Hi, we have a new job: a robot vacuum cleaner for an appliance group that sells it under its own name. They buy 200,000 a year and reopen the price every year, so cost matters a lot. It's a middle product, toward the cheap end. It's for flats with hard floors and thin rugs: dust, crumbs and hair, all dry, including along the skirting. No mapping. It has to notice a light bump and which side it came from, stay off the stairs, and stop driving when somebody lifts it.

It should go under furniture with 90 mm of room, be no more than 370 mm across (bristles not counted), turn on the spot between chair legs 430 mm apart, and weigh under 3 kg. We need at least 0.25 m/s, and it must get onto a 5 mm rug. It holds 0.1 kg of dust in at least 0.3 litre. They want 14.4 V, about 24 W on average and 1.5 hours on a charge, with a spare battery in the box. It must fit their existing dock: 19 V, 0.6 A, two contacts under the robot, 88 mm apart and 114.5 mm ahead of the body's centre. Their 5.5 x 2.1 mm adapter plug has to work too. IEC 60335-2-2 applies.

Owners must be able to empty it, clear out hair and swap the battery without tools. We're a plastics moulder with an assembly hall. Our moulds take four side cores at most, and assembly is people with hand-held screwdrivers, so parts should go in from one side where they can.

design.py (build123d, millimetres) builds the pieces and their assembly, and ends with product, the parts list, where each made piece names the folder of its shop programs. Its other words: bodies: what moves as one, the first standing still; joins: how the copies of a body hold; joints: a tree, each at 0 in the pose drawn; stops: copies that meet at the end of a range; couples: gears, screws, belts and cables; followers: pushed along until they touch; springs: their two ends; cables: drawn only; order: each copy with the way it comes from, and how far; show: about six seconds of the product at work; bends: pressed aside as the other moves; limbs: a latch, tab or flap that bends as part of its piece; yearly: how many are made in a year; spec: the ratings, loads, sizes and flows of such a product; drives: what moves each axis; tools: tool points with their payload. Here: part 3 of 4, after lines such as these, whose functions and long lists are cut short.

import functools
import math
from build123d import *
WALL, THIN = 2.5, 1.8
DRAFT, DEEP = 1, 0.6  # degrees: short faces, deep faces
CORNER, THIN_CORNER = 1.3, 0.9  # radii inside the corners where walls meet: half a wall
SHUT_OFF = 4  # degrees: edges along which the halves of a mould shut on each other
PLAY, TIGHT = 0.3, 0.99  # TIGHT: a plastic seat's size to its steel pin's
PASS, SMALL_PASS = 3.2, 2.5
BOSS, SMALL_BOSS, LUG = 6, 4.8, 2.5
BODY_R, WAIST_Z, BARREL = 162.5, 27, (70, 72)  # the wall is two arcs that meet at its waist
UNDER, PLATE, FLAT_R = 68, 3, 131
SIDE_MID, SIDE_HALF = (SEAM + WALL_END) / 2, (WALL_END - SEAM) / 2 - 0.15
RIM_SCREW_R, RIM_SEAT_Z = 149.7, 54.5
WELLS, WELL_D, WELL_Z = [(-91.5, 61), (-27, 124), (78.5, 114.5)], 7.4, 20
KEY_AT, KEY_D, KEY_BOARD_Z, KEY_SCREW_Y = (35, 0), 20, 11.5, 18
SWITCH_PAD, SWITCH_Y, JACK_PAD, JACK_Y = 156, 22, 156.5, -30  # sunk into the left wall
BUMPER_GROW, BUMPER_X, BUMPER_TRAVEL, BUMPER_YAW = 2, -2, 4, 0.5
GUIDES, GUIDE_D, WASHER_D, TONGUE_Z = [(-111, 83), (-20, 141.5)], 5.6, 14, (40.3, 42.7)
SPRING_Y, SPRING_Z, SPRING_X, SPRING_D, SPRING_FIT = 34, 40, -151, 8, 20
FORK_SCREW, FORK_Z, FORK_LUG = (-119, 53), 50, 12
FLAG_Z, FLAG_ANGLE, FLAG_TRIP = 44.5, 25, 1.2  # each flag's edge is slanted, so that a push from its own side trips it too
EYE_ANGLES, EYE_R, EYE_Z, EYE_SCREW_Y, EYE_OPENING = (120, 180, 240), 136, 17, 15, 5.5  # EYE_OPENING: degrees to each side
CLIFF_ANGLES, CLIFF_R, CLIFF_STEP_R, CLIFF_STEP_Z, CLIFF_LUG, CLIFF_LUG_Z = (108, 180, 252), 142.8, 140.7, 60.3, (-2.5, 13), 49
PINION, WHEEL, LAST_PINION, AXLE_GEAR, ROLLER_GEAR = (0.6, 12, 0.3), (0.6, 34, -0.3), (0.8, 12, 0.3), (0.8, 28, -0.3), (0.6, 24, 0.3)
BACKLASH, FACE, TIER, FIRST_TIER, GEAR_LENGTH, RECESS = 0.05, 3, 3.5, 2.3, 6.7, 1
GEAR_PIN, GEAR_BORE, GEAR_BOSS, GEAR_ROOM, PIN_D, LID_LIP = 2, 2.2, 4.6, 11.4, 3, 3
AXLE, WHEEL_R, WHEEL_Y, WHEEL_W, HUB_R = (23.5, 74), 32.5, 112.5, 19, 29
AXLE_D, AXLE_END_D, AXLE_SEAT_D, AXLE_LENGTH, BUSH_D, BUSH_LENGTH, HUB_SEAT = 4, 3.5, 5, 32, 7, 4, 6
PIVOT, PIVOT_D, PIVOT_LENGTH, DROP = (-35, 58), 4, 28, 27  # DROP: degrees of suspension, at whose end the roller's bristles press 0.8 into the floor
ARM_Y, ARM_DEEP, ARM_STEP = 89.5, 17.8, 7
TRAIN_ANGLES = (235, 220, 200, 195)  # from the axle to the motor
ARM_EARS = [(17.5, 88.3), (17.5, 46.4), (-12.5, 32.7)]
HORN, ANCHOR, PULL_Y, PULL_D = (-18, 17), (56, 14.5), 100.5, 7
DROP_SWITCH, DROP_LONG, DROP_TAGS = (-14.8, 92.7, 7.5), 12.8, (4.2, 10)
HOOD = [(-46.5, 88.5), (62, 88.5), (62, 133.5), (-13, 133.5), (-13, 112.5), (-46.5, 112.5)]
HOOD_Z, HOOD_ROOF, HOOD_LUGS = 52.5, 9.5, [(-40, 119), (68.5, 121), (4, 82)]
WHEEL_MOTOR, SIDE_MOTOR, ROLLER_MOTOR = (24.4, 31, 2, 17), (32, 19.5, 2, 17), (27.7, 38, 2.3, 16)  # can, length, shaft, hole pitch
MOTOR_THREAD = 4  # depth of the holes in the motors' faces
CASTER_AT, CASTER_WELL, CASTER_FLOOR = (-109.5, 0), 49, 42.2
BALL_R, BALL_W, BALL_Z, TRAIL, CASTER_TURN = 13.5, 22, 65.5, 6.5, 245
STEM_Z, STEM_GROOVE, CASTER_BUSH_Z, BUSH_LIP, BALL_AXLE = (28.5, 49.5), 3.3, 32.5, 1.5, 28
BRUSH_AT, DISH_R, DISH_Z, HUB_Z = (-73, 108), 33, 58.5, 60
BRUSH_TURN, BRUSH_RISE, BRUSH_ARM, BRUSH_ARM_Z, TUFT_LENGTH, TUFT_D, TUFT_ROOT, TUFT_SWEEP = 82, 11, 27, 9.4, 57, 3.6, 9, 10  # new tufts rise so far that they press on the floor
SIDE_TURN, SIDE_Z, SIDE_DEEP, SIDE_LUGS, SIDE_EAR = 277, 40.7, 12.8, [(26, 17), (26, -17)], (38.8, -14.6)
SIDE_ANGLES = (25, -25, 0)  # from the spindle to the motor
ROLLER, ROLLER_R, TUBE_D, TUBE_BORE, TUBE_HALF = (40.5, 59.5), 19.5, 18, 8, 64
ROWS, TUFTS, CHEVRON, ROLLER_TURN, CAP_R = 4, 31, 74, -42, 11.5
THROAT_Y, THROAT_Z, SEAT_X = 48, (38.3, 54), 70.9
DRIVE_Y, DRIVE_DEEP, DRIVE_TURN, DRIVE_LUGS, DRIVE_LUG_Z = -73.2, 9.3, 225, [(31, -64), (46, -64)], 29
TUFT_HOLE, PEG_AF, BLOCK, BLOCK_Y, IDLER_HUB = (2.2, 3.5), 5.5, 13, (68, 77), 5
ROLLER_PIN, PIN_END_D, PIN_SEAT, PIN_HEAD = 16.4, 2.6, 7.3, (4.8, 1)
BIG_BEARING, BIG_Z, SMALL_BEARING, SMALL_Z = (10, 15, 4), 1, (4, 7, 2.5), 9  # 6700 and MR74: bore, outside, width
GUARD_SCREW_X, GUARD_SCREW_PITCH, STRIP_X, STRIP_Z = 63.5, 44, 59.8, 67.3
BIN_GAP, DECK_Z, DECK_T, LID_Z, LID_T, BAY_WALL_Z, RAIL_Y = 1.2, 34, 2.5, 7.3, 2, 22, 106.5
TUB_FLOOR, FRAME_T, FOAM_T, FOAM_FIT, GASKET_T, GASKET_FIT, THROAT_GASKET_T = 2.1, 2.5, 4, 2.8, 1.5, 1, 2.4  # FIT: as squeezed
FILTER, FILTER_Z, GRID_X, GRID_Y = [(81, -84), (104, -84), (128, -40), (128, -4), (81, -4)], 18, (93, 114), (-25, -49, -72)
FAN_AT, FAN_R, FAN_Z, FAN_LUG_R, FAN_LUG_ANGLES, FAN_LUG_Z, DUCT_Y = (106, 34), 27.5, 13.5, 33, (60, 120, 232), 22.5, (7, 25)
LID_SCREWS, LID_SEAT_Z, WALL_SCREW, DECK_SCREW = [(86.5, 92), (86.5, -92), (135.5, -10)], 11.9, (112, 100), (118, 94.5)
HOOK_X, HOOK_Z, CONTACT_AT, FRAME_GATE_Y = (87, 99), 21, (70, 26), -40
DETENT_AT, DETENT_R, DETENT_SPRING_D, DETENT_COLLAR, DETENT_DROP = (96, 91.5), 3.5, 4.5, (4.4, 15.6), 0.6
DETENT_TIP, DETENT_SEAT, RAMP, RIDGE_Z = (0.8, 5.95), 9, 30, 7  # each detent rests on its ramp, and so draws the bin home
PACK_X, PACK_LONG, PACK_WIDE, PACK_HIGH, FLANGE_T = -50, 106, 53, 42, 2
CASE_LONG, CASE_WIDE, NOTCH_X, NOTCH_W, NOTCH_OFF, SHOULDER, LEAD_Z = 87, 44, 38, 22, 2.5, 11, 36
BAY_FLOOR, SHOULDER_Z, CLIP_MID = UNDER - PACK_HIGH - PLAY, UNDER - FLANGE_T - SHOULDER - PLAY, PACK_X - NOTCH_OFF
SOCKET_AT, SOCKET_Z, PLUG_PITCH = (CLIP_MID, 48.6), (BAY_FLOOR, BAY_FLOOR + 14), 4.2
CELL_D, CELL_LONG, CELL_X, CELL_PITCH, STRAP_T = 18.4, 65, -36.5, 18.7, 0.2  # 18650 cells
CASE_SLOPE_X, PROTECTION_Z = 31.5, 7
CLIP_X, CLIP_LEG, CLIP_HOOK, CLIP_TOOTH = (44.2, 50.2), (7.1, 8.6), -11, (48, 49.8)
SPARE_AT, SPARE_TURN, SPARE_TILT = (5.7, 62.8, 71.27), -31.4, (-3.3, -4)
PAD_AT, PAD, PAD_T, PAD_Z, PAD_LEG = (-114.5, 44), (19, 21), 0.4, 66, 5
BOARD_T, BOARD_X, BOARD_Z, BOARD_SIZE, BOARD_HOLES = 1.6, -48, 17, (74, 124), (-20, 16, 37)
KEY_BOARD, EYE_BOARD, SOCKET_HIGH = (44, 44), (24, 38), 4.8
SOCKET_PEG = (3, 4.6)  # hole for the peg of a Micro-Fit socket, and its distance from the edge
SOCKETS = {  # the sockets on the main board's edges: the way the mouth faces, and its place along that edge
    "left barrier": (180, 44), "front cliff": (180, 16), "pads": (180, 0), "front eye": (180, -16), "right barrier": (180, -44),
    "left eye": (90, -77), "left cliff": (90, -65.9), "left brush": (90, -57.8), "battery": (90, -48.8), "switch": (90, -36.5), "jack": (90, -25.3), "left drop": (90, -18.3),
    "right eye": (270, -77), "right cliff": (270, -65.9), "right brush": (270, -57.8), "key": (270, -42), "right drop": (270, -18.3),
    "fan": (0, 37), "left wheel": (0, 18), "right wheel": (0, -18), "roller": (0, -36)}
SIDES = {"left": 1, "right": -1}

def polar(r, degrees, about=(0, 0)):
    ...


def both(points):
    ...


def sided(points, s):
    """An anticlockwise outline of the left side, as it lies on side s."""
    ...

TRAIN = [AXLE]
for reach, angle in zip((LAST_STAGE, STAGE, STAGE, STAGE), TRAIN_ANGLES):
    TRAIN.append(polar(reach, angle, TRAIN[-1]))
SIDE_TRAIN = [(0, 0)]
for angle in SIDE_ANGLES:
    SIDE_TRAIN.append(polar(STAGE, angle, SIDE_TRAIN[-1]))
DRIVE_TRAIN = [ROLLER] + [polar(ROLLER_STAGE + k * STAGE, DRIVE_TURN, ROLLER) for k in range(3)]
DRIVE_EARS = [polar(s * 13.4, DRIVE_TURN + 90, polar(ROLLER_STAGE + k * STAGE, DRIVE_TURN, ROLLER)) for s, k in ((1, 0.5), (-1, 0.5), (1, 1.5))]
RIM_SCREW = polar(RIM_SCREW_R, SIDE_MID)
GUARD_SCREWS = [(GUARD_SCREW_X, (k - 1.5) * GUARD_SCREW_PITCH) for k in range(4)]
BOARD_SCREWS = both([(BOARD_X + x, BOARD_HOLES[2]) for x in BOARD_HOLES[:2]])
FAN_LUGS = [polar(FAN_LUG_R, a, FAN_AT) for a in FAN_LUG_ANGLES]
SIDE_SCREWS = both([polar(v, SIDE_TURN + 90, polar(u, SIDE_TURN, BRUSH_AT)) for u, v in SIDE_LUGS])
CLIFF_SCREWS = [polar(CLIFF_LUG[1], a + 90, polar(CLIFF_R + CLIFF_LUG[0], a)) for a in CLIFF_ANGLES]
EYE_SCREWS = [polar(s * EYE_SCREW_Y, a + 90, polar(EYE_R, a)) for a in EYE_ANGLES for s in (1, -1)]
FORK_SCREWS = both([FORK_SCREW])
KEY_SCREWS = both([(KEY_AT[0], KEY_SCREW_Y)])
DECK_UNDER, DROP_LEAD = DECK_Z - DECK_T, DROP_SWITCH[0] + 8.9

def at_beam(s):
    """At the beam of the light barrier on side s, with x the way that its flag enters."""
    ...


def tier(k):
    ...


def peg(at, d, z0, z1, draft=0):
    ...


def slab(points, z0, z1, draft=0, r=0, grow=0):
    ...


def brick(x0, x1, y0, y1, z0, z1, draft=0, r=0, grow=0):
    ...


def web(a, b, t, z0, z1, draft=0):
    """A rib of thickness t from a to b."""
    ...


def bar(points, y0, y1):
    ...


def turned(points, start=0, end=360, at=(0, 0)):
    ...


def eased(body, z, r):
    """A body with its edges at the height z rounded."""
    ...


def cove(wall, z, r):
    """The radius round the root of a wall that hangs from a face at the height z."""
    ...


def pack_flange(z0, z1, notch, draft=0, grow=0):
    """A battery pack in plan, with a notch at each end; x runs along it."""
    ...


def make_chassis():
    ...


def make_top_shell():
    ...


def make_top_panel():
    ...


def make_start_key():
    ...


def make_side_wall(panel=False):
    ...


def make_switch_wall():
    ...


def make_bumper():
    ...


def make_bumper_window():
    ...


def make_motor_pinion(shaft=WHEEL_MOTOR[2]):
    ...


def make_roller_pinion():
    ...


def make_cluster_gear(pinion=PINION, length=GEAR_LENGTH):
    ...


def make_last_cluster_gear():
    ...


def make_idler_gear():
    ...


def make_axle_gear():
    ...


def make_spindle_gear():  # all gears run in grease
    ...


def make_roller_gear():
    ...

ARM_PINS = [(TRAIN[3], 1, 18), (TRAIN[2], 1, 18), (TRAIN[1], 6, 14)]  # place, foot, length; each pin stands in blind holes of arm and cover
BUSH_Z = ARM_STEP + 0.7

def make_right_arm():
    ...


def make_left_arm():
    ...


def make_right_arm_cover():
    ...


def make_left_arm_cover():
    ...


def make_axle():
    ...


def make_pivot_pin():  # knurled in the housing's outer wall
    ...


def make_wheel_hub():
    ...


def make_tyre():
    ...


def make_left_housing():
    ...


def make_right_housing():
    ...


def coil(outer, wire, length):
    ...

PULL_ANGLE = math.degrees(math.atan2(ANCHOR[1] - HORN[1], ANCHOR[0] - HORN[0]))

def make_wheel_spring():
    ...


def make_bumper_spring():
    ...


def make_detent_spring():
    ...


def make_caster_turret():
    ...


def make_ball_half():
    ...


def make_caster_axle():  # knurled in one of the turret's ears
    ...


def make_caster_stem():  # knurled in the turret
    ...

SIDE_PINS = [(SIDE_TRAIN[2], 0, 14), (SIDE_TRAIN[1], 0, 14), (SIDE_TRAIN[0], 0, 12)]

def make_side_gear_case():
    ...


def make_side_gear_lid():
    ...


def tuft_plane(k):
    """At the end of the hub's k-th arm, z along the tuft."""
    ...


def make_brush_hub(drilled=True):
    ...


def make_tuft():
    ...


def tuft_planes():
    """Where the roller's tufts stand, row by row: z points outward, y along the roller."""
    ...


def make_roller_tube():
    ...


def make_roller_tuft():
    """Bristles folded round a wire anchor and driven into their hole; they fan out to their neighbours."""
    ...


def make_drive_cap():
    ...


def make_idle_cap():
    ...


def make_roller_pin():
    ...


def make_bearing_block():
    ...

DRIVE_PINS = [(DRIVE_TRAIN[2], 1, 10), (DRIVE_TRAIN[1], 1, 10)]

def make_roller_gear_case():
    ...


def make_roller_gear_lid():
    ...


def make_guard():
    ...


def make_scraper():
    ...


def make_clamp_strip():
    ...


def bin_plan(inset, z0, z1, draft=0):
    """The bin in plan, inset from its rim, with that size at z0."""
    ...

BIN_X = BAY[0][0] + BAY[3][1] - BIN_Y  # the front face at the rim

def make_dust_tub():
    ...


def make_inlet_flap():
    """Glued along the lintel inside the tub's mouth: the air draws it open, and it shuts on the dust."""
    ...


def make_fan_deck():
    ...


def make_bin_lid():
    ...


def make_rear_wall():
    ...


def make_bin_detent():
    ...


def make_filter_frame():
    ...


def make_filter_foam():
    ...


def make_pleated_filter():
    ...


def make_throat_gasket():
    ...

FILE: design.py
def make_lid_gasket():
    with BuildPart() as gasket:
        add(bin_plan(2.7, 0, GASKET_T))
        add([bin_plan(5.7, -1, GASKET_T + 1), brick(135, 150, *DUCT_Y, -1, GASKET_T + 1)], mode=Mode.SUBTRACT)
    return gasket.part


def make_blower():
    high, (y0, y1) = DECK_UNDER - FAN_Z, (y - FAN_AT[1] for y in DUCT_Y)
    with BuildPart() as blower:
        add([peg((0, 0), 2 * FAN_R, 0, high), brick(0, 40, y0, y1, 0, high)])
        add([solid for a in FAN_LUG_ANGLES for solid in (peg(polar(FAN_LUG_R, a), 7, FAN_LUG_Z - FAN_Z - LUG, FAN_LUG_Z - FAN_Z), web(polar(20, a), polar(FAN_LUG_R, a), 7, FAN_LUG_Z - FAN_Z - LUG, FAN_LUG_Z - FAN_Z))])
        add([peg((-1, 0.8), 2 * FAN_R - 5, 1.2, high - 3), brick(0, 41, y0 + 1.2, y1 - 1.2, 1.2, high - 3), peg((0, 0), 32, -1, 2)], mode=Mode.SUBTRACT)
        add([peg(polar(FAN_LUG_R, a), PASS, 0, high) for a in FAN_LUG_ANGLES], mode=Mode.SUBTRACT)
        add(peg((0, 0), 14, high - 2, 6))  # stator
        add(peg((0, 0), 3.06, 5, high - 4), mode=Mode.SUBTRACT)
    return blower.part


def make_impeller():
    with BuildPart() as impeller:
        add(turned([(0, 3), (6, 3.5), (9, 6), (9.5, 13.2), (22.5, 13.2), (22.5, 14.4), (7.6, 14.4), (7.6, 5.7), (1.5, 5.7), (1.5, 13.7), (0, 13.7)]))
        add([web(polar(12, a), polar(22, a - 38), 0.9, 2, 13.5) for a in range(0, 360, 36)])
    return impeller.part


def make_contact_plug():
    with BuildPart() as plug:
        add(Plane.YZ * brick(-5.8, 5.8, -4, 3.3, SEAT_X - 4, SEAT_X + 1.4))
        add([Plane.YZ * brick(-8, 8, -4, 3.3, x0, x1) for x0, x1 in ((SEAT_X - 4, SEAT_X - 1.9), (SEAT_X + 0.4, SEAT_X + 1.4))])
        add([Plane.YZ * peg((y, 0), 2, SEAT_X, SEAT_X + 3) for y in (-3, 3)])
    return plug.part


def make_contact_pads():
    with BuildPart() as pads:
        add([Plane.YZ * brick(-7.5, 7.5, -4, 4, SEAT_X + 3, SEAT_X + 4.2), Plane.YZ * brick(-6, 6, -3, 3, SEAT_X + 4, SEAT_X + 8)])
    return pads.part


# ---------------------------------------------------------------- battery: x along the pack, z from the bottom of its case
def lead_notch():
    return brick(CASE_LONG / 2 - 4, CASE_LONG / 2 + 1, NOTCH_OFF - 3.5, NOTCH_OFF + 3.5, LEAD_Z - 2, PACK_HIGH, -SHUT_OFF)


def case_windows(reach=50):
    """The catch windows in the ends of the case."""
    return [Plane.YZ * brick(-7.5, -2, 14, 17, s * reach, s * (CASE_LONG / 2 - 3)) for s in (1, -1)]

def make_battery_case():  # welded shut: the pack is changed whole
    rim, end = PACK_HIGH - FLANGE_T, CELL_X + CELL_LONG + 2 * STRAP_T
    size = (-CASE_LONG / 2, CASE_LONG / 2, -CASE_WIDE / 2, CASE_WIDE / 2)
    sloped = lambda x: bar([(x - 1, -1), (x + 20, -1), (x + 20, 20)], -30, 30)
    rounded = lambda tub, r, x: tub.fillet(r, tub.faces().sort_by(Axis.Z)[0].edges()) - sloped(x)
    within = rounded(brick(*size, rim, 1, DRAFT, 7, -1), 4.8, CASE_SLOPE_X - 1)
    tub, shoulder = brick(*size, rim, 0, DRAFT, 7), pack_flange(rim, rim - SHOULDER, CASE_LONG / 2, DRAFT, -0.7)
    hollow, within_shoulder = rounded(brick(*size, rim, THIN, DRAFT, 7, -THIN), 4, CASE_SLOPE_X - THIN * math.sqrt(2)).solid(), pack_flange(rim, rim - SHOULDER + THIN, CASE_LONG / 2 - 1.1, DRAFT, -0.7 - THIN)
    hollow = hollow.fillet(THIN, hollow.faces().sort_by(Axis((0, 0, 0), (1, 0, -1)))[-1].edges())
    within_shoulder = within_shoulder.fillet(THIN_CORNER + 0.1, within_shoulder.edges().filter_by(lambda edge: abs(edge.center().X) > CASE_LONG / 2 + 3 and abs(edge.center().Y - NOTCH_OFF) < NOTCH_W / 2 + 4 and edge.bounding_box().size.Z > 1))
    with BuildPart() as case:
        add([rounded(tub, 5.8, CASE_SLOPE_X), eased(shoulder, rim - SHOULDER, THIN_CORNER / 2)])
        add(cove(tub, rim - SHOULDER, THIN_CORNER) & brick(*size[:2], -PACK_WIDE / 2, PACK_WIDE / 2, 0, rim, grow=-3))
        add([hollow, eased(within_shoulder, rim - SHOULDER + THIN, THIN_CORNER)], mode=Mode.SUBTRACT)
        # ribs that hold the cells and the protection board
        add([brick(x, x + 1.1, s * 13.5, s * 20.4, rim - SHOULDER, 1, -DEEP) & within for s in (1, -1) for x in (CELL_X - 1.4, end + 0.4)])
        add([brick(x, x + 1.2, s * 19, s * 20.8, rim - SHOULDER, 1, -DEEP) & within for s in (1, -1) for x in (-25, 12)])
        add([brick(end + 1.5, end + 8, y - 0.6, y + 0.6, PROTECTION_Z, 1, -DRAFT) - sloped(CASE_SLOPE_X - 1) for y in (-9, 9)])
        add([lead_notch(), *case_windows()], mode=Mode.SUBTRACT)
    return case.part


def make_battery_plate():
    rim = PACK_HIGH - FLANGE_T
    with BuildPart() as plate:
        add(pack_flange(rim, PACK_HIGH, NOTCH_X))
        chamfer(plate.faces().sort_by(Axis.Z)[-1].edges(), 0.5)
        add([brick(-44, 44, s * 22.4, s * 23.8, rim + 0.5, rim - 1.8, 3) for s in (1, -1)])
        add([brick(-30, 24, s * CELL_PITCH / 2 - 0.6, s * CELL_PITCH / 2 + 0.6, rim + 0.5, THIN + CELL_D + CELL_PITCH + 0.1, 3) for s in (1, -1)])  # holds the cells down
        add([brick(s * (NOTCH_X - 1.5), s * (CASE_LONG / 2 - THIN - 0.2), NOTCH_OFF - NOTCH_W / 2, NOTCH_OFF + NOTCH_W / 2, rim, rim - 1.1) for s in (1, -1)])
        add([brick(-x, x, NOTCH_OFF - y, NOTCH_OFF + y, PACK_HIGH + 1, PACK_HIGH - deep, 10) for x, y, deep in ((37.2, 18.4, 0.35), (32, 13, 0.7))], mode=Mode.SUBTRACT)  # label recesses
    return plate.part


def make_battery_clip():
    """A latch that slides over the pack's rim. x along the pack, z = 0 under its plate."""
    (inner, outer), (a, b), tip, end, hook = CLIP_LEG, CLIP_TOOTH, NOTCH_X + 0.15, PACK_LONG / 2, CLIP_HOOK - 0.1
    leg = [(inner - 0.15, 0.5), (inner + 0.1, hook - 2.4), (outer + 1.3, hook - 2.4), (outer + 1.4, hook), (outer, hook), (outer, 0.5)]
    arrow = [(tip + 2.5, 0), (tip + 7.5, -4.5), (tip + 7.5, -1.6), (tip + 12, -1.6), (tip + 12, 1.6), (tip + 7.5, 1.6), (tip + 7.5, 4.5)]
    with BuildPart() as clip:
        add(brick(tip, end, 0.3 - NOTCH_W / 2, NOTCH_W / 2 - 0.3, 0, FLANGE_T, r=1.5))
        add(bar([(tip, 0), (tip + 1.5, 0), (tip, 0.6)], -NOTCH_W, NOTCH_W), mode=Mode.SUBTRACT)
        # two legs hook squarely under the chassis' rails, a tooth on each clicks in when it is shut, and a heel bears on the rails
        add([Rot(0, 0, s * 90) * bar(leg, -s * CLIP_X[0], -s * CLIP_X[1]) for s in (1, -1)])
        add([slab(sided([(a, outer - 0.5), (b, outer - 0.5), (b, outer), (a + 0.5, outer + 0.55), (a, outer + 0.55)], s), hook, hook + 2) for s in (1, -1)])
        add(brick(end - 1.6, end - 0.1, -9.9, 9.9, 0.5, 0.1 - FLANGE_T))
        add(slab(arrow, FLANGE_T + 1, FLANGE_T - 0.3), mode=Mode.SUBTRACT)
    return clip.part


def make_cell():
    r = CELL_D / 2
    with BuildPart() as cell:
        add(turned([(0, 0), (r - 0.4, 0), (r, 0.5), (r, CELL_LONG - 1.7), (r - 0.4, CELL_LONG - 1.2), (3.3, CELL_LONG - 1.2), (3.3, CELL_LONG), (0, CELL_LONG)]))
    return cell.part


def make_cell_strap():
    with BuildPart() as strap:
        Box(STRAP_T, CELL_PITCH + 6, 6)
    return strap.part


def make_protection_board():
    with BuildPart() as board:
        Box(3.6, 32, 31, align=(Align.CENTER, Align.CENTER, Align.MIN))
    return board.part


def make_battery_plug():
    with BuildPart() as plug:
        add([brick(0, 11, -4.3, 4.3, -3, 3, r=0.6), brick(10, 21, -3.7, 3.7, -2.6, 2.6, r=0.6), brick(3, 13, -1.6, 1.6, 2, 4.2)])
        add([brick(17, 22, k * PLUG_PITCH / 2 - 1, k * PLUG_PITCH / 2 + 1, -1.2, 1.2) for k in (1, -1)], mode=Mode.SUBTRACT)
    return plug.part


def make_battery_socket():
    with BuildPart() as socket:
        add(Pos(*SOCKET_AT) * brick(-5, 5, -4.4, 4.4, *SOCKET_Z))
        add(Pos(*SOCKET_AT) * brick(-3.68, 3.68, -2.58, 2.58, SOCKET_Z[1], SOCKET_Z[1] - 8.2), mode=Mode.SUBTRACT)
    return socket.part


PAD_BEND, PAD_FOLD = 0.4, 2.2


def make_charging_pad(folded=True):
    """A plate whose two legs pass through the chassis and are folded under it."""
    r, t, x = PAD_BEND, PAD_T, PAD[0] / 2
    low, bend = -WALL, lambda radius, a, z: (*polar(radius, a, (x - t - r, z)), "arc")
    knee = low + r
    tip = [(x, knee - r), bend(r + t, -45, knee - r), (x - t - r, knee - 2 * r - t), (x - t - r - PAD_FOLD, knee - 2 * r - t), (x - t - r - PAD_FOLD, knee - 2 * r), (x - t - r, knee - 2 * r), bend(r, -45, knee - r), (x - t, knee - r)]
    if not folded:
        tip = [(x, low - math.pi / 2 * (r + t / 2) - PAD_FOLD), (x - t, low - math.pi / 2 * (r + t / 2) - PAD_FOLD)]
    leg = [(x - 3, t), (x - t - r, t), bend(r + t, 45, -r), (x, -r), *tip, (x - t, -r), bend(r, 45, -r), (x - t - r, 0), (x - 3, 0)]
    with BuildPart() as pad:
        with BuildSketch():
            RectangleRounded(PAD[0] - 2 * (t + r), PAD[1], 0.8)
        extrude(amount=t)
        add([Rot(0, 0, a) * bar(leg, -PAD_LEG / 2, PAD_LEG / 2) for a in (0, 180)])
    return pad.part


# ---------------------------------------------------------------- boards
def bare_board(size, holes, pegs=()):
    with BuildPart() as board:
        with BuildSketch():
            RectangleRounded(*size, 2)
            for places, d in ((holes, SMALL_PASS), (pegs, SOCKET_PEG[0])):
                for at in places:
                    with Locations(at):
                        Circle(d / 2, mode=Mode.SUBTRACT)
        extrude(amount=BOARD_T)
    return board.part


def make_main_board():
    return bare_board(BOARD_SIZE, [(x - BOARD_X, y) for x, y in BOARD_SCREWS], [(SOCKETS[name][1] - BOARD_X, SOCKET_PEG[1] - BOARD_SIZE[1] / 2) for name in ("battery", "switch")])


def make_key_board():
    return bare_board(KEY_BOARD, both([(0, KEY_SCREW_Y)]))


def make_eye_board():
    return bare_board(EYE_BOARD, both([(0, EYE_SCREW_Y)]))


# ---------------------------------------------------------------- bought parts
def screw(d, length, head, high, point=True):
    """A pan head screw with a cross recess."""
    tip = [(0, -length), (d * 0.1, -length), (d / 2, d * 0.8 - length)] if point else [(0, -length), (d * 0.38, -length), (d / 2, d * 0.12 - length)]
    with BuildPart() as part:
        add(turned([*tip, (d / 2, 0), (head / 2, 0), (head / 2, high * 0.5), (head * 0.31, high), (0, high)]))
        add([Rot(0, 0, a) * bar([(-d * 0.5, high), (-d * 0.15, high * 0.35), (d * 0.15, high * 0.35), (d * 0.5, high)], -d * 0.1, d * 0.1) for a in (0, 90)], mode=Mode.SUBTRACT)
    return part.part


def make_washer_screw():
    with BuildPart() as part:
        add([Pos(0, 0, 0.6) * screw(2.9, 10.1, 5.5, 2.2), peg((0, 0), WASHER_D, 0, 0.7)])
    return part.part


def dowel(d, length):
    with BuildPart() as pin:
        Cylinder(d / 2, length, align=(Align.CENTER, Align.CENTER, Align.MIN))
        chamfer(pin.edges().filter_by(GeomType.CIRCLE), d / 10)
    return pin.part


def bush(length):
    """ISO 2795 sintered bush."""
    with BuildPart() as sleeve:
        add(coil(BUSH_D, (BUSH_D - AXLE_D - 0.05) / 2, length))
        chamfer(sleeve.edges().filter_by(GeomType.CIRCLE), 0.3)
    return sleeve.part


def bearing_ring(size, outer):
    """One ring of a ball bearing; the outer one carries the seals."""
    d, outside, wide = size
    split = d + (outside - d) * 0.3
    with BuildPart() as ring:
        add(coil(outside, (outside - split - 0.2) / 2, wide) if outer else coil(split, (split - d) / 2, wide))
        if outer:
            add([peg((0, 0), outside - (outside - d) * 0.3, z, z + way * 0.2) for z, way in ((0, 1), (wide, -1))], mode=Mode.SUBTRACT)
    return ring.part


def make_grip_ring():
    """An open ring of spring wire: it holds the caster in, and lets a firm pull draw it out for cleaning."""
    with BuildPart() as ring:
        with BuildSketch(Plane.XZ):
            with Locations((AXLE_D / 2 + 0.05, 0)):
                Circle(0.2)
        revolve(axis=Axis.Z, revolution_arc=310)
    return ring.part


def motor_can(motor, thread, encoder=False):
    """A brushed motor: its face on z = 0, its can below."""
    d, long, shaft, pitch = motor
    with BuildPart() as can:
        Cylinder(d / 2, long, align=(Align.CENTER, Align.CENTER, Align.MAX))
        fillet(can.edges().filter_by(GeomType.CIRCLE), 0.8)
        add(peg((0, 0), 6.5 if shaft == 2 else 10, 0, 1.6))
        add([brick(-1, 1, s * (d / 2 - 3.5), s * (d / 2 - 3), -long, -long - 1.5) for s in (1, -1)])
        if encoder:
            add([peg((0, 0), d - 2, -long - 1, -long - 2.4), brick(-10.4, -7.2, -6, 6, -long - 2, -long - 5.6)])
        add([peg((0, 0), shaft + 0.06, 2, -long - 3), *(peg((0, s * pitch / 2), thread, 0, -MOTOR_THREAD) for s in (1, -1))], mode=Mode.SUBTRACT)
    return can.part


def motor_shaft(motor, encoder=False):
    _, long, shaft, _ = motor
    with BuildPart() as rotor:
        add(peg((0, 0), shaft, FIRST_TIER + FACE + 0.2, -long - 5 * encoder))
        add(brick(shaft / 2 - 0.3, 3, -3, 3, FIRST_TIER - 0.2, 9), mode=Mode.SUBTRACT)
        if encoder:
            add(peg((0, 0), 12, -long - 3, -long - 5.5))  # magnet ring
    return rotor.part


def make_drop_switch():
    with BuildPart() as switch:
        add([brick(0, 6.5, -2.9, 2.9, 0, DROP_LONG), *(brick(6, 9.5, -0.45, 0.45, z, z + 0.5) for z in DROP_TAGS)])
        add(brick(0, 5.5, -1.5, 1.5, HORN[1] - DROP_SWITCH[2] - 0.7, HORN[1] - DROP_SWITCH[2] + 0.7), mode=Mode.SUBTRACT)
    return switch.part


def make_switch_plunger():
    with BuildPart() as plunger:
        add(brick(HORN[0] + 1.97 - DROP_SWITCH[0], 4.5, -1.45, 1.45, HORN[1] - DROP_SWITCH[2] - 0.65, HORN[1] - DROP_SWITCH[2] + 0.65))
    return plunger.part


def make_light_barrier():
    """Its beam is the z axis, and its slot opens toward -x."""
    slot = FLAG_Z - FORK_Z
    with BuildPart() as fork:
        add([brick(-2.5, 8.5, -3, 3, 0, 2 * slot), brick(8, FORK_LUG + 3, -3, 3, 0, -1.6)])
        add([brick(-3, 4.5, -4, 4, slot - 1.7, slot + 1.7), peg((FORK_LUG, 0), SMALL_PASS, 1, -3)], mode=Mode.SUBTRACT)
    return fork.part


def make_cliff_sensor():
    top = CLIFF_STEP_Z - WALL
    with BuildPart() as sensor:
        add([brick(-4.2, 1.5, -9, 9, CLIFF_LUG_Z - 1.6, top - 0.1), brick(-1.4, 1.4, -7, 7, top - 1, CLIFF_STEP_Z), brick(CLIFF_LUG[0] - 2.6, CLIFF_LUG[0] + 2.6, 0, CLIFF_LUG[1] + 2.6, CLIFF_LUG_Z - 1.6, CLIFF_LUG_Z)])
        add(peg(CLIFF_LUG, SMALL_PASS, 40, 55), mode=Mode.SUBTRACT)
    return sensor.part


def make_rocker_switch():
    with BuildPart() as switch:
        add([brick(-10.5, 10.5, -7.5, 7.5, 0, 2), brick(-9.5, 9.5, -6.35, 6.35, 0, -11), bar([(-8.3, 2), (8.3, 2), (8.3, 5.1), (-8.3, 3.1)], -5, 5)])
        add([Rot(0, 0, a) * bar([(9, -2.1), (10.1, -2.1), (9.5, -8), (9, -8)], -2, 2) for a in (0, 180)])  # its spring barbs
        add([brick(x - 0.4, x + 0.4, -2.4, 2.4, -11, -17.1) for x in (-3.5, 3.5)])
    return switch.part


def make_jack():
    with BuildPart() as jack:
        add([peg((0, 0), 10, 0, 2), peg((0, 0), 8, 0, -8), peg((0, 0), 6.5, -8, -13)])
        add(peg((0, 0), 5.6, 2, -7) - peg((0, 0), 2, 0.5, -7), mode=Mode.SUBTRACT)
    return jack.part


def make_jack_nut():
    with BuildPart() as nut:
        with BuildSketch():
            RegularPolygon(6.5, 6, major_radius=False)
            Circle(4, mode=Mode.SUBTRACT)
        extrude(amount=4)
    return nut.part


# ---------------------------------------------------------------- where the pieces lie
def meshed(turn, driver, follower, way):
    """The turn of a gear that lies in direction way from its driver."""
    return way + 180 + 180 / follower[1] - (turn - way) * driver[1] / follower[1]


def train_turns(pairs, ways):
    turns = [0]
    for (wheel, pinion), way in zip(pairs, ways):
        turns.append(meshed(turns[-1], wheel, pinion, way))
    return turns


ARM_PAIRS, SIDE_PAIRS, DRIVE_PAIRS = [(AXLE_GEAR, LAST_PINION)] + 3 * [(WHEEL, PINION)], 3 * [(WHEEL, PINION)], [(ROLLER_GEAR, WHEEL)] + 2 * [(WHEEL, PINION)]
ARM_TURNS, SIDE_TURNS, DRIVE_TURNS = train_turns(ARM_PAIRS, TRAIN_ANGLES), train_turns(SIDE_PAIRS, SIDE_ANGLES), train_turns(DRIVE_PAIRS, 3 * [DRIVE_TURN])
FLIP, LR = Rot(180, 0, 0), tuple(SIDES.values())


def outboard(s, at, y, turn=0):
    """At (x, z), y from the middle on side s, with z outboard."""
    return Location(Plane((at[0], s * y, at[1]), x_dir=(1, 0, 0), z_dir=(0, s, 0))) * Rot(0, 0, -s * turn)


def in_side_drive(s, at, z, turn=0):
    return Pos(BRUSH_AT[0], s * BRUSH_AT[1], SIDE_Z) * Rot(0, 0, s * SIDE_TURN) * Pos(*at, z) * Rot(0, 0, turn)


def in_drive(at, z, turn=0):
    return outboard(-1, at, z - DRIVE_Y, turn)


def along_x(x, y, z):
    return Location(Plane((x, y, z), x_dir=(0, 1, 0), z_dir=(1, 0, 0)))


def on_wall(x, y):
    return Rot(0, 0, SIDE_MID) * along_x(x, y, WAIST_Z)


def motor_screws(at, motor, turn):
    return [polar(k * motor[3] / 2, turn + 90, at) for k in (1, -1)]


HUBS = [Pos(BRUSH_AT[0], s * BRUSH_AT[1], HUB_Z) * Rot(0, 0, -s * BRUSH_TURN) for s in LR]
CASTER = Pos(*CASTER_AT) * Rot(0, 0, CASTER_TURN)
BALL = CASTER * Pos(TRAIL, 0, BALL_Z) * Rot(90, 0, 0)
PACKS = [Pos(PACK_X, 0, UNDER - PACK_HIGH) * Rot(0, 0, 90), Pos(*SPARE_AT) * Rot(0, 0, SPARE_TURN) * Rot(0, SPARE_TILT[0], 0) * Rot(SPARE_TILT[1], 0, 0)]
CELL_ENDS = (CELL_X + STRAP_T, CELL_X + STRAP_T + CELL_LONG)
CELL_Z = (THIN + CELL_D / 2, THIN + CELL_D / 2 + CELL_PITCH)
CELLS = [along_x(CELL_ENDS[0], s * CELL_PITCH / 2, CELL_Z[s < 0]) for s in LR] + [along_x(CELL_ENDS[1], s * CELL_PITCH / 2, CELL_Z[s > 0]) * FLIP for s in LR]
STRAPS = [*(Pos(CELL_X + STRAP_T / 2, s * CELL_PITCH / 2, sum(CELL_Z) / 2) * Rot(90, 0, 0) for s in LR), Pos(CELL_ENDS[1] + STRAP_T / 2, 0, CELL_Z[0])]
PROTECTION = Pos(CELL_ENDS[1] + STRAP_T + 3.75, 0, PROTECTION_Z)
PLUGS = [Pos(*SOCKET_AT, SOCKET_Z[1] + 13) * Rot(0, 0, 90) * Rot(0, 90, 0), Pos(63, 37, 103) * Rot(0, 0, -35) * Rot(0, 20, 0)]
SPINDLE_TURNS = [(-s * BRUSH_TURN - s * SIDE_TURN) % 60 for s in LR]
CLIPS = [Pos(CLIP_MID, 0, UNDER - FLANGE_T) * Rot(0, 0, s * 90) for s in LR]
FLAP = along_x(BIN_X + 2, 0, DECK_Z) * Rot(DEEP, 0, 0) * Pos(0, PLAY)


def side_turn(s, k):
    """The spindle stands as its brush does; the gears before it follow."""
    return SIDE_TURNS[k] + SPINDLE_TURNS[s < 0] * (-WHEEL[1] / PINION[1]) ** k


def roller_turn(k):
    return DRIVE_TURNS[k] + (90 - ROLLER_TURN) * math.prod(-a[1] / b[1] for a, b in DRIVE_PAIRS[:k])


def on_roller(z, turn=0):
    return outboard(-1, ROLLER, z, 90 - ROLLER_TURN + turn)


if __name__ == "__main__":
    pinion, cluster, last_cluster, axle_gear, axle = make_motor_pinion(), make_cluster_gear(), make_last_cluster_gear(), make_axle_gear(), make_axle()
    wheel_hub, tyre, wheel_spring, bumper_spring = make_wheel_hub(), make_tyre(), make_wheel_spring(), make_bumper_spring()
    wheel_motor, wheel_rotor, side_motor, side_rotor = motor_can(WHEEL_MOTOR, 3, True), motor_shaft(WHEEL_MOTOR, True), motor_can(SIDE_MOTOR, 2.5), motor_shaft(SIDE_MOTOR)
    side_case, side_lid, spindle, brush_hub, tuft = make_side_gear_case(), make_side_gear_lid(), make_spindle_gear(), make_brush_hub(), make_tuft()
    roller_tuft, ball_half, pad, eye_board, clip = make_roller_tuft(), make_ball_half(), make_charging_pad(), make_eye_board(), make_battery_clip()
    case, plate, cell, strap, protection, plug = make_battery_case(), make_battery_plate(), make_cell(), make_cell_strap(), make_protection_board(), make_battery_plug()
    switch, plunger, barrier, cliff, washer_screw = make_drop_switch(), make_switch_plunger(), make_light_barrier(), make_cliff_sensor(), make_washer_screw()
    case_screw, long_screw, small_screw, wall_screw = screw(2.9, 9.5, 5.5, 2.4), screw(2.9, 13, 5.5, 2.4), screw(2.2, 6.5, 4.2, 1.8), screw(2.2, 9.5, 4.2, 1.8)
    m3_screw, m25_screw, axle_bush = screw(3, 5, 5.6, 2.4, False), screw(2.5, 5, 5, 2.1, False), bush(BUSH_LENGTH)
    pins = {length: dowel(GEAR_PIN, length) for length in (10, 12, 14, 18)}
    pivot_pin, detent, detent_spring = make_pivot_pin(), make_bin_detent(), make_detent_spring()
    assembly = Compound(children=[
        Location() * make_chassis(),  # Chassis-1
        Location() * make_top_shell(),  # Top shell-1
        Location() * make_top_panel(),  # Top panel-1
        Pos(*KEY_AT) * make_start_key(),  # Start key-1
        Rot(0, 0, -SIDE_MID) * make_side_wall(),  # Side wall-1
        Rot(0, 0, SIDE_MID) * make_switch_wall(),  # Switch wall-1
        on_wall(SWITCH_PAD, SWITCH_Y) * Rot(0, 0, 180) * make_rocker_switch(),  # Main switch-1
        on_wall(JACK_PAD, JACK_Y) * make_jack(),  # Charging jack-1
        on_wall(JACK_PAD - 6, JACK_Y) * make_jack_nut(),  # Jack nut-1
        Pos(BUMPER_X, 0) * make_bumper(),  # Bumper-1
        Pos(BUMPER_X, 0) * make_bumper_window(),  # Bumper window-1
        *[along_x(SPRING_X, s * SPRING_Y, SPRING_Z) * bumper_spring for s in LR],  # Bumper spring
        *[Pos(*at, TONGUE_Z[0] - 0.4) * FLIP * washer_screw for at in both(GUIDES)],  # Washer screw
        *[at_beam(s) * Pos(0, 0, FORK_Z) * barrier for s in LR],  # Light barrier
        *[Rot(0, 0, a) * Pos(CLIFF_R, 0) * cliff for a in CLIFF_ANGLES],  # Cliff sensor
        *[Pos(*at, PAD_Z) * pad for at in both([PAD_AT])],  # Charging pad
        Pos(BOARD_X, 0, BOARD_Z) * FLIP * make_main_board(),  # Main board-1
        Pos(*KEY_AT, KEY_BOARD_Z + BOARD_T) * FLIP * make_key_board(),  # Key board-1
        *[Rot(0, 0, a) * Pos(EYE_R, 0, EYE_Z) * eye_board for a in EYE_ANGLES],  # Eye board
        Location() * make_left_housing(),  # Left wheel housing-1
        Location() * make_right_housing(),  # Right wheel housing-1
        Pos(0, ARM_Y) * Rot(90, 0, 0) * make_left_arm(),  # Left arm-1
        Pos(0, -ARM_Y) * Rot(90, 0, 0) * make_right_arm(),  # Right arm-1
        Pos(0, ARM_Y) * Rot(90, 0, 0) * make_left_arm_cover(),  # Left arm cover-1
        Pos(0, -ARM_Y) * Rot(90, 0, 0) * make_right_arm_cover(),  # Right arm cover-1
        *[outboard(s, PIVOT, HOOD[0][1] - 2) * pivot_pin for s in LR],  # Pivot pin
        *[outboard(s, TRAIN[4], ARM_Y, TRAIN_ANGLES[3]) * wheel_motor for s in LR],  # Wheel motor
        *[outboard(s, TRAIN[4], ARM_Y, ARM_TURNS[4]) * wheel_rotor for s in LR],  # Wheel motor shaft
        *[outboard(s, at, ARM_Y + THIN) * m3_screw for s in LR for at in motor_screws(TRAIN[4], WHEEL_MOTOR, TRAIN_ANGLES[3])],  # Wheel motor screw
        *[outboard(s, TRAIN[4], ARM_Y + tier(0) - 0.2, ARM_TURNS[4]) * pinion for s in LR],  # Motor pinion
        *[outboard(s, TRAIN[3 - k], ARM_Y + tier(k), ARM_TURNS[3 - k]) * cluster for s in LR for k in (0, 1)],  # Cluster gear
        *[outboard(s, TRAIN[1], ARM_Y + tier(2), ARM_TURNS[1]) * last_cluster for s in LR],  # Last cluster gear
        *[outboard(s, AXLE, ARM_Y + tier(3)) * axle_gear for s in LR],  # Axle gear
        *[outboard(s, at, ARM_Y + foot) * pins[length] for s in LR for at, foot, length in ARM_PINS[:2]],  # Gear pin 18
        *[outboard(s, AXLE, ARM_Y + z) * axle_bush for s in LR for z in (BUSH_Z, ARM_DEEP)],  # Axle bush
        *[outboard(s, AXLE, ARM_Y + BUSH_Z + 0.3) * axle for s in LR],  # Axle
        *[outboard(s, AXLE, WHEEL_Y) * wheel_hub for s in LR],  # Wheel hub
        *[outboard(s, AXLE, WHEEL_Y) * tyre for s in LR],  # Tyre
        *[outboard(s, HORN, PULL_Y, PULL_ANGLE) * along_x(2.03, 0, 0) * wheel_spring for s in LR],  # Wheel spring
        *[Pos(DROP_SWITCH[0], s * DROP_SWITCH[1], DROP_SWITCH[2]) * switch for s in LR],  # Drop switch
        *[Pos(DROP_SWITCH[0], s * DROP_SWITCH[1], DROP_SWITCH[2]) * plunger for s in LR],  # Drop switch plunger
        CASTER * make_caster_turret(),  # Caster turret-1
        CASTER * Pos(0, 0, STEM_Z[0]) * make_caster_stem(),  # Caster stem-1
        CASTER * Pos(0, 0, CASTER_BUSH_Z) * bush(10),  # Caster bush-1
        CASTER * Pos(0, 0, STEM_Z[0] + STEM_GROOVE + 0.2) * make_grip_ring(),  # Caster clip-1
        BALL * Pos(0, 0, -BALL_AXLE / 2) * make_caster_axle(),  # Caster axle-1
        *[BALL * Rot(0, a, 0) * ball_half for a in (0, 180)],  # Ball half
        *[in_side_drive(s, (0, 0), 0) * side_case for s in LR],  # Side gear case
        *[in_side_drive(s, (0, 0), 0) * side_lid for s in LR],  # Side gear lid
        *[in_side_drive(s, SIDE_TRAIN[3], 0) * side_motor for s in LR],  # Brush motor
        *[in_side_drive(s, SIDE_TRAIN[3], 0, side_turn(s, 3)) * side_rotor for s in LR],  # Brush motor shaft
        *[in_side_drive(s, at, THIN) * m25_screw for s in LR for at in motor_screws(SIDE_TRAIN[3], SIDE_MOTOR, 0)],  # Motor screw
        *[in_side_drive(s, SIDE_TRAIN[3], tier(0) - 0.2, side_turn(s, 3)) * pinion for s in LR],  # Motor pinion
        *[in_side_drive(s, SIDE_TRAIN[2 - k], tier(k), side_turn(s, 2 - k)) * cluster for s in LR for k in (0, 1)],  # Cluster gear
        *[in_side_drive(s, (0, 0), tier(2), side_turn(s, 0)) * spindle for s in LR],  # Spindle gear
        *[in_side_drive(s, at, foot) * pins[length] for s in LR for at, foot, length in SIDE_PINS[:2]],  # Gear pin 14
        *[outboard(s, at, ARM_Y + foot) * pins[length] for s in LR for at, foot, length in ARM_PINS[2:]],  # Gear pin 14
        *[in_side_drive(s, at, foot) * pins[length] for s in LR for at, foot, length in SIDE_PINS[2:]],  # Gear pin 12
        *[place * brush_hub for place in HUBS],  # Brush hub
        *[place * Location(tuft_plane(k)) * Rot(0, 0, 90 + s * 90) * tuft for s, place in zip(LR, HUBS) for k in range(3)],  # Tuft
        in_drive((0, 0), 0) * make_roller_gear_case(),  # Roller gear case-1
        in_drive((0, 0), 0) * make_roller_gear_lid(),  # Roller gear lid-1
        in_drive(DRIVE_TRAIN[3], 0, DRIVE_TURN) * motor_can(ROLLER_MOTOR, 2.5),  # Roller motor-1
        in_drive(DRIVE_TRAIN[3], 0, roller_turn(3)) * motor_shaft(ROLLER_MOTOR),  # Roller motor shaft-1
        *[in_drive(at, THIN) * m25_screw for at in motor_screws(DRIVE_TRAIN[3], ROLLER_MOTOR, DRIVE_TURN)],  # Motor screw
        in_drive(DRIVE_TRAIN[3], tier(0) - 0.2, roller_turn(3)) * make_roller_pinion(),  # Roller pinion-1
        in_drive(DRIVE_TRAIN[2], tier(0), roller_turn(2)) * cluster,  # Cluster gear-9
        in_drive(DRIVE_TRAIN[1], tier(1) + FACE, roller_turn(1)) * FLIP * make_idler_gear(),  # Idler gear-1
        in_drive(ROLLER, 0, roller_turn(0)) * make_roller_gear(),  # Roller gear-1
        in_drive(ROLLER, BIG_Z) * bearing_ring(BIG_BEARING, True),  # Big bearing-1
        in_drive(ROLLER, BIG_Z) * bearing_ring(BIG_BEARING, False),  # Big bearing inner ring-1
        in_drive(ROLLER, SMALL_Z) * bearing_ring(SMALL_BEARING, True),  # Small bearing-1
        in_drive(ROLLER, SMALL_Z) * bearing_ring(SMALL_BEARING, False),  # Small bearing inner ring-1
        *[in_drive(at, foot) * pins[length] for at, foot, length in DRIVE_PINS],  # Gear pin 10
        on_roller(0) * make_roller_tube(),  # Roller tube-1
        *[on_roller(0) * Location(plane) * roller_tuft for plane in tuft_planes()],  # Roller tuft
        on_roller(TUBE_HALF) * make_drive_cap(),  # Drive cap-1
        on_roller(-TUBE_HALF) * FLIP * make_idle_cap(),  # Idle cap-1
        outboard(1, ROLLER, BLOCK_Y[0] - 0.3 - PIN_SEAT) * make_roller_pin(),  # Roller pin-1
        outboard(1, ROLLER, BLOCK_Y[0]) * make_bearing_block(),  # Bearing block-1
        Location() * make_guard(),  # Guard-1
        Location() * make_scraper(),  # Scraper-1
        Location() * make_clamp_strip(),  # Clamp strip-1
        Location() * make_dust_tub(),  # Dust tub-1
        Location() * make_fan_deck(),  # Fan deck-1
        Location() * make_bin_lid(),  # Bin lid-1
        Pos(0, 0, LID_Z + LID_T) * make_lid_gasket(),  # Lid gasket-1
        Location() * make_rear_wall(),  # Rear wall-1
        Location() * make_filter_frame(),  # Filter frame-1
        Pos(0, 0, DECK_Z - FRAME_T - (FOAM_T + FOAM_FIT) / 2) * make_filter_foam(),  # Filter foam-1
        Pos(0, 0, FILTER_Z) * make_pleated_filter(),  # Pleated filter-1
        Pos(*FAN_AT, FAN_Z) * make_blower(),  # Blower-1
        Pos(*FAN_AT, FAN_Z) * make_impeller(),  # Impeller-1
        *[Pos(*at) * detent for at in both([DETENT_AT])],  # Bin detent
        *[Pos(*at, DETENT_SEAT) * detent_spring for at in both([DETENT_AT])],  # Detent spring
        FLAP * make_inlet_flap(),  # Inlet flap-1
        along_x(SEAT_X, 0, (THROAT_Z[1] + DECK_Z) / 2 + 0.4) * make_throat_gasket(),  # Throat gasket-1

        Pos(0, *CONTACT_AT) * make_contact_plug(),  # Fan contact pins-1
        Pos(0, *CONTACT_AT) * make_contact_pads(),  # Fan contact pads-1
        *[pack * case for pack in PACKS],  # Battery case
        *[pack * plate for pack in PACKS],  # Battery plate
        *[pack * place * cell for pack in PACKS for place in CELLS],  # Cell
        *[pack * place * strap for pack in PACKS for place in STRAPS],  # Cell strap
        *[pack * PROTECTION * protection for pack in PACKS],  # Protection board
        *[place * plug for place in PLUGS],  # Battery plug
        Location() * make_battery_socket(),  # Battery socket-1
        *[place * clip for place in CLIPS],  # Battery clip
        *[Pos(*at, WELL_Z) * case_screw for at in both(WELLS)],  # Case screw
        *[Pos(*at, HOOD_Z - LUG) * FLIP * case_screw for at in both(HOOD_LUGS)],  # Case screw
        *[Pos(*at, DRIVE_LUG_Z - LUG) * FLIP * case_screw for at in DRIVE_LUGS],  # Case screw
        *[Pos(*at, FAN_LUG_Z - LUG) * FLIP * case_screw for at in FAN_LUGS],  # Case screw
        *[Pos(*at, LID_SEAT_Z - 1.8) * FLIP * case_screw for at in LID_SCREWS],  # Case screw
        *[Pos(*at, SIDE_Z + SIDE_DEEP - LUG) * FLIP * long_screw for at in SIDE_SCREWS],  # Long screw
        *[outboard(s, at, ARM_Y + ARM_DEEP + THIN) * small_screw for s in LR for at in ARM_EARS],  # Small screw
        *[in_side_drive(s, SIDE_EAR, SIDE_DEEP + THIN) * small_screw for s in LR],  # Small screw
        *[in_drive(at, DRIVE_DEEP + THIN) * small_screw for at in DRIVE_EARS],  # Small screw
        *[Pos(*at, STRIP_Z + 1.5) * small_screw for at in GUARD_SCREWS],  # Small screw
        *[Pos(*at, RIM_SEAT_Z + THIN) * small_screw for at in both([RIM_SCREW])],  # Small screw
        *[Pos(*at, CLIFF_LUG_Z - 1.6) * FLIP * small_screw for at in CLIFF_SCREWS],  # Small screw
        *[Pos(*at, FORK_Z - 1.6) * FLIP * small_screw for at in FORK_SCREWS],  # Small screw
        *[Pos(*at, EYE_Z + BOARD_T) * small_screw for at in EYE_SCREWS],  # Small screw
        *[Pos(*at, KEY_BOARD_Z + BOARD_T) * small_screw for at in KEY_SCREWS],  # Small screw
        *[Pos(*at, BOARD_Z - BOARD_T) * FLIP * small_screw for at in BOARD_SCREWS],  # Small screw
        *[Pos(*at, z) * FLIP * wall_screw for place, z in ((WALL_SCREW, LID_SEAT_Z - 1.8), (DECK_SCREW, DECK_UNDER)) for at in both([place])],  # Wall screw
    ])


# ---------------------------------------------------------------- the product
def made(name, material, finish, **more):
    return name, {"folder": name.lower().replace(" ", "_"), "material": material, "finish": finish, **more}


def bought(name, what, finish=None, grams=None, **more):
    return name, {"bought": what, **({"finish": finish} if finish else {}), **({"grams": grams} if grams else {}), **more}


def tapped(motor, d, pitch):
    return [{"male": False, "d": d, "pitch": pitch, "from": [0, s * motor[3] / 2, 0], "to": [0, s * motor[3] / 2, -MOTOR_THREAD]} for s in LR]


def copies(name, *numbers):
    return [f"{name}-{n}" for n in numbers]


def spot(place, x=0, y=0, z=0):
    return [round(v, 3) for v in (place * Pos(x, y, z)).position]


def heading(place, x=0, y=0, z=1):
    return [round(b - a, 5) for a, b in zip(place.position, (place * Pos(x, y, z)).position)]


def hinge(name, on, place, **more):
    return {"name": name, "type": "hinge", "on": on, "moves": name, "at": spot(place), "axis": heading(place), **more}


def put(what, way=None, travel=30, **more):
    return {"put": [what] if isinstance(what, str) else what, **({"from": list(way), "travel": travel} if way else {}), **more}


def group(name, *steps):
    return {"group": name, "steps": list(steps)}


def gear_train(names, wheels, pinions, pairs):
    """Couples from the output, names[0], back to the motor."""
    return [{"follows": b, "drive": a, "ratio": -wheel[1] / small[1], "between": [p, w]} for a, b, w, p, (wheel, small) in zip(names, names[1:], wheels, pinions, pairs)]


GREY, DARK, BLACK, BLUE, WHITE = "#55565b plastic", "#46474c plastic", "#1d1d20 plastic", "#4142b4 plastic", "#ece9dc plastic"
WHEEL_MOTOR_NAME, BRUSH_MOTOR_NAME, ROLLER_MOTOR_NAME = "DC motor 370, 12 V 3 W, 5600 rpm, with Hall encoder", "DC motor 500, 12 V 1.2 W, 3600 rpm", "DC motor 385, 14.4 V 10 W, 7500 rpm"
BLOWER_NAME, DROP_NAME = "brushless DC blower fan motor 14.4 V 14 W, 17000 rpm, with driver", "subminiature long-stroke microswitch 30 V 0.1 A, 3.5 travel, normally closed"
BEARING_NAMES = {"Big": "ball bearing 6700-2RS, 10x15x4", "Small": "ball bearing MR74-ZZ, 4x7x2.5"}
pieces = dict([
    made("Chassis", "ABS", GREY), made("Top shell", "ABS", DARK), made("Top panel", "PC", BLACK), made("Start key", "silicone", "light grey rubber"),
    made("Side wall", "ABS", GREY), made("Switch wall", "ABS", GREY), made("Bumper", "ABS", GREY), made("Bumper window", "PC", BLACK),
    made("Bumper spring", "stainless steel 304", "stainless steel"), made("Charging pad", "brass C260", "nickel", set=True),
    made("Main board", "FR4", "green"), made("Key board", "FR4", "green"), made("Eye board", "FR4", "green"),
    made("Left wheel housing", "ABS", BLACK), made("Right wheel housing", "ABS", BLACK),
    made("Left arm", "PA6-GF30", BLACK), made("Right arm", "PA6-GF30", BLACK), made("Left arm cover", "PA6-GF30", BLACK), made("Right arm cover", "PA6-GF30", BLACK),
    made("Motor pinion", "PA6", WHITE), made("Roller pinion", "PA6", WHITE), made("Cluster gear", "acetal (POM)", WHITE), made("Last cluster gear", "PA6", WHITE),
    made("Axle gear", "acetal (POM)", WHITE), made("Spindle gear", "PA6", WHITE), made("Idler gear", "PA6", WHITE), made("Roller gear", "acetal (POM)", WHITE),
    *(made(name, "stainless steel 304", "stainless steel") for name in ("Axle", "Pivot pin", "Caster stem", "Caster axle", "Roller pin")),
    made("Wheel hub", "ABS", DARK), made("Tyre", "TPE", "#505152 rubber"), made("Wheel spring", "stainless steel 304", "stainless steel"),
    made("Caster turret", "ABS", DARK), made("Ball half", "ABS", DARK),
    made("Side gear case", "ABS", BLACK), made("Side gear lid", "acetal (POM)", BLACK), made("Brush hub", "TPU", "#5058b8 plastic"),
    made("Roller gear case", "PA6-GF30", BLACK), made("Roller gear lid", "PA6-GF30", BLACK), made("Roller tube", "ABS", GREY),
    made("Drive cap", "ABS", BLACK), made("Idle cap", "ABS", BLACK), made("Bearing block", "acetal (POM)", BLACK),
    made("Guard", "ABS", BLUE), made("Scraper", "TPE", "#48484c rubber"), made("Clamp strip", "ABS", BLUE),
    made("Dust tub", "PC", "#5c5c5e clear plastic"), made("Fan deck", "ABS", DARK), made("Bin lid", "ABS", DARK), made("Rear wall", "ABS", GREY),
    made("Filter frame", "ABS", DARK), made("Filter foam", "foam", "#d8d2a8 foam"), made("Throat gasket", "foam", "black foam"), made("Lid gasket", "foam", "black foam"),
    made("Inlet flap", "rubber", "#48484c rubber"), made("Bin detent", "acetal (POM)", WHITE), made("Detent spring", "stainless steel 304", "stainless steel"),
    made("Battery case", "PC-ABS V0", "#2c2d31 plastic"), made("Battery plate", "PC-ABS V0", "#606166 plastic"), made("Battery clip", "acetal (POM)", GREY),
    bought("Main switch", "SWITCH rocker"), bought("Charging jack", "JACK 5.5x2.1"), bought("Jack nut", "ISO4035 M8x1"),
    bought("Light barrier", "slotted optical switch 3.3 V, with lead", BLACK, 2), bought("Cliff sensor", "infrared reflective sensor module 3.3 V, with lead", BLACK, 3),
    bought("Wheel motor", WHEEL_MOTOR_NAME, "zinc steel", 55, threads=tapped(WHEEL_MOTOR, 3, 0.5)), bought("Wheel motor shaft", WHEEL_MOTOR_NAME, "steel"),
    bought("Brush motor", BRUSH_MOTOR_NAME, "zinc steel", 45, threads=tapped(SIDE_MOTOR, 2.5, 0.45)), bought("Brush motor shaft", BRUSH_MOTOR_NAME, "steel"),
    bought("Roller motor", ROLLER_MOTOR_NAME, "zinc steel", 78, threads=tapped(ROLLER_MOTOR, 2.5, 0.45)), bought("Roller motor shaft", ROLLER_MOTOR_NAME, "steel"),
    bought("Blower", BLOWER_NAME, BLACK, 62), bought("Impeller", BLOWER_NAME, "grey plastic", 18),
    bought("Drop switch", DROP_NAME, BLACK, 0.6), bought("Drop switch plunger", DROP_NAME, "red plastic", 0.05),
    bought("Fan contact pins", "spring-loaded pogo pin connector, 2-pole, 2 A", BLACK, 1), bought("Fan contact pads", "pogo target connector, 2-pole, 2 A", BLACK, 1),
    bought("Tuft", "nylon bristle tuft", "#f0eadb plastic", 0.5, material="PA6"), bought("Roller tuft", "tuft of nylon bristles 0.15, with its wire anchor", "#3634b8 plastic", 0.06, material="PA6", flexible=True),
    *(bought(f"{size} bearing{ring}", name, "steel", material="bearing steel 100Cr6") for size, name in BEARING_NAMES.items() for ring in ("", " inner ring")),
    bought("Pleated filter", "pleated air filter cartridge", "#e4dfc0 plastic", 9, material="paper"),
    bought("Cell", "lithium-ion cell 18650, 3.6 V 2600 mAh", "blue paint", 46, material="steel DC01"), bought("Cell strap", "nickel-plated steel cell strip 6 x 0.2", "nickel", material="steel DC01"),
    bought("Protection board", "4S lithium-ion protection board (BMS) 14.4 V 8 A, with thermistor", "green plastic", 7),
    bought("Battery plug", "wire-to-wire plug, 2-pole, 4.2 pitch, 9 A", "#f3ecd8 plastic", 1), bought("Battery socket", "wire-to-wire socket, 2-pole, 4.2 pitch, 9 A", "#f3ecd8 plastic", 0.8),
    bought("Axle bush", "sintered bronze bush 4x7x4, ISO 2795", "bronze", material="sintered bronze"), bought("Caster bush", "sintered bronze bush 4x7x10, ISO 2795", "bronze", material="sintered bronze"),
    bought("Caster clip", "round-wire grip ring 4.5 x 0.4", "steel", material="spring steel", flexible=True), *(bought(f"Gear pin {n}", f"ISO2338 2x{n}") for n in (10, 12, 14, 18)),
    *(bought(f"{name} screw", f"TAPPING {size}", "zinc steel", material="steel") for name, size in (("Case", "2.9x9.5"), ("Long", "2.9x13"), ("Small", "2.2x6.5"), ("Wall", "2.2x9.5"))),
    bought("Wheel motor screw", "ISO7045 M3x5"), bought("Motor screw", "ISO7045 M2.5x5"),  # bought with a locking patch on the thread
    bought("Washer screw", "washer-head thread-forming screw 2.9x9.5, washer 14", "zinc steel", material="steel", threads=[{"male": True, "d": 2.9, "pitch": -1.3, "from": [0, 0, 0], "to": [0, 0, -9.5]}]),
])

UP, DOWN, REAR, FRONT, LEFT, RIGHT = (0, 0, 1), (0, 0, -1), (1, 0, 0), (-1, 0, 0), (0, 1, 0), (0, -1, 0)
bodies, joints, couples, joins, stops, followers, springs, drives, order = {"chassis": ["Chassis-1"]}, [], [], [], [], [], [], [], []
limbs, bin_joints = [], []
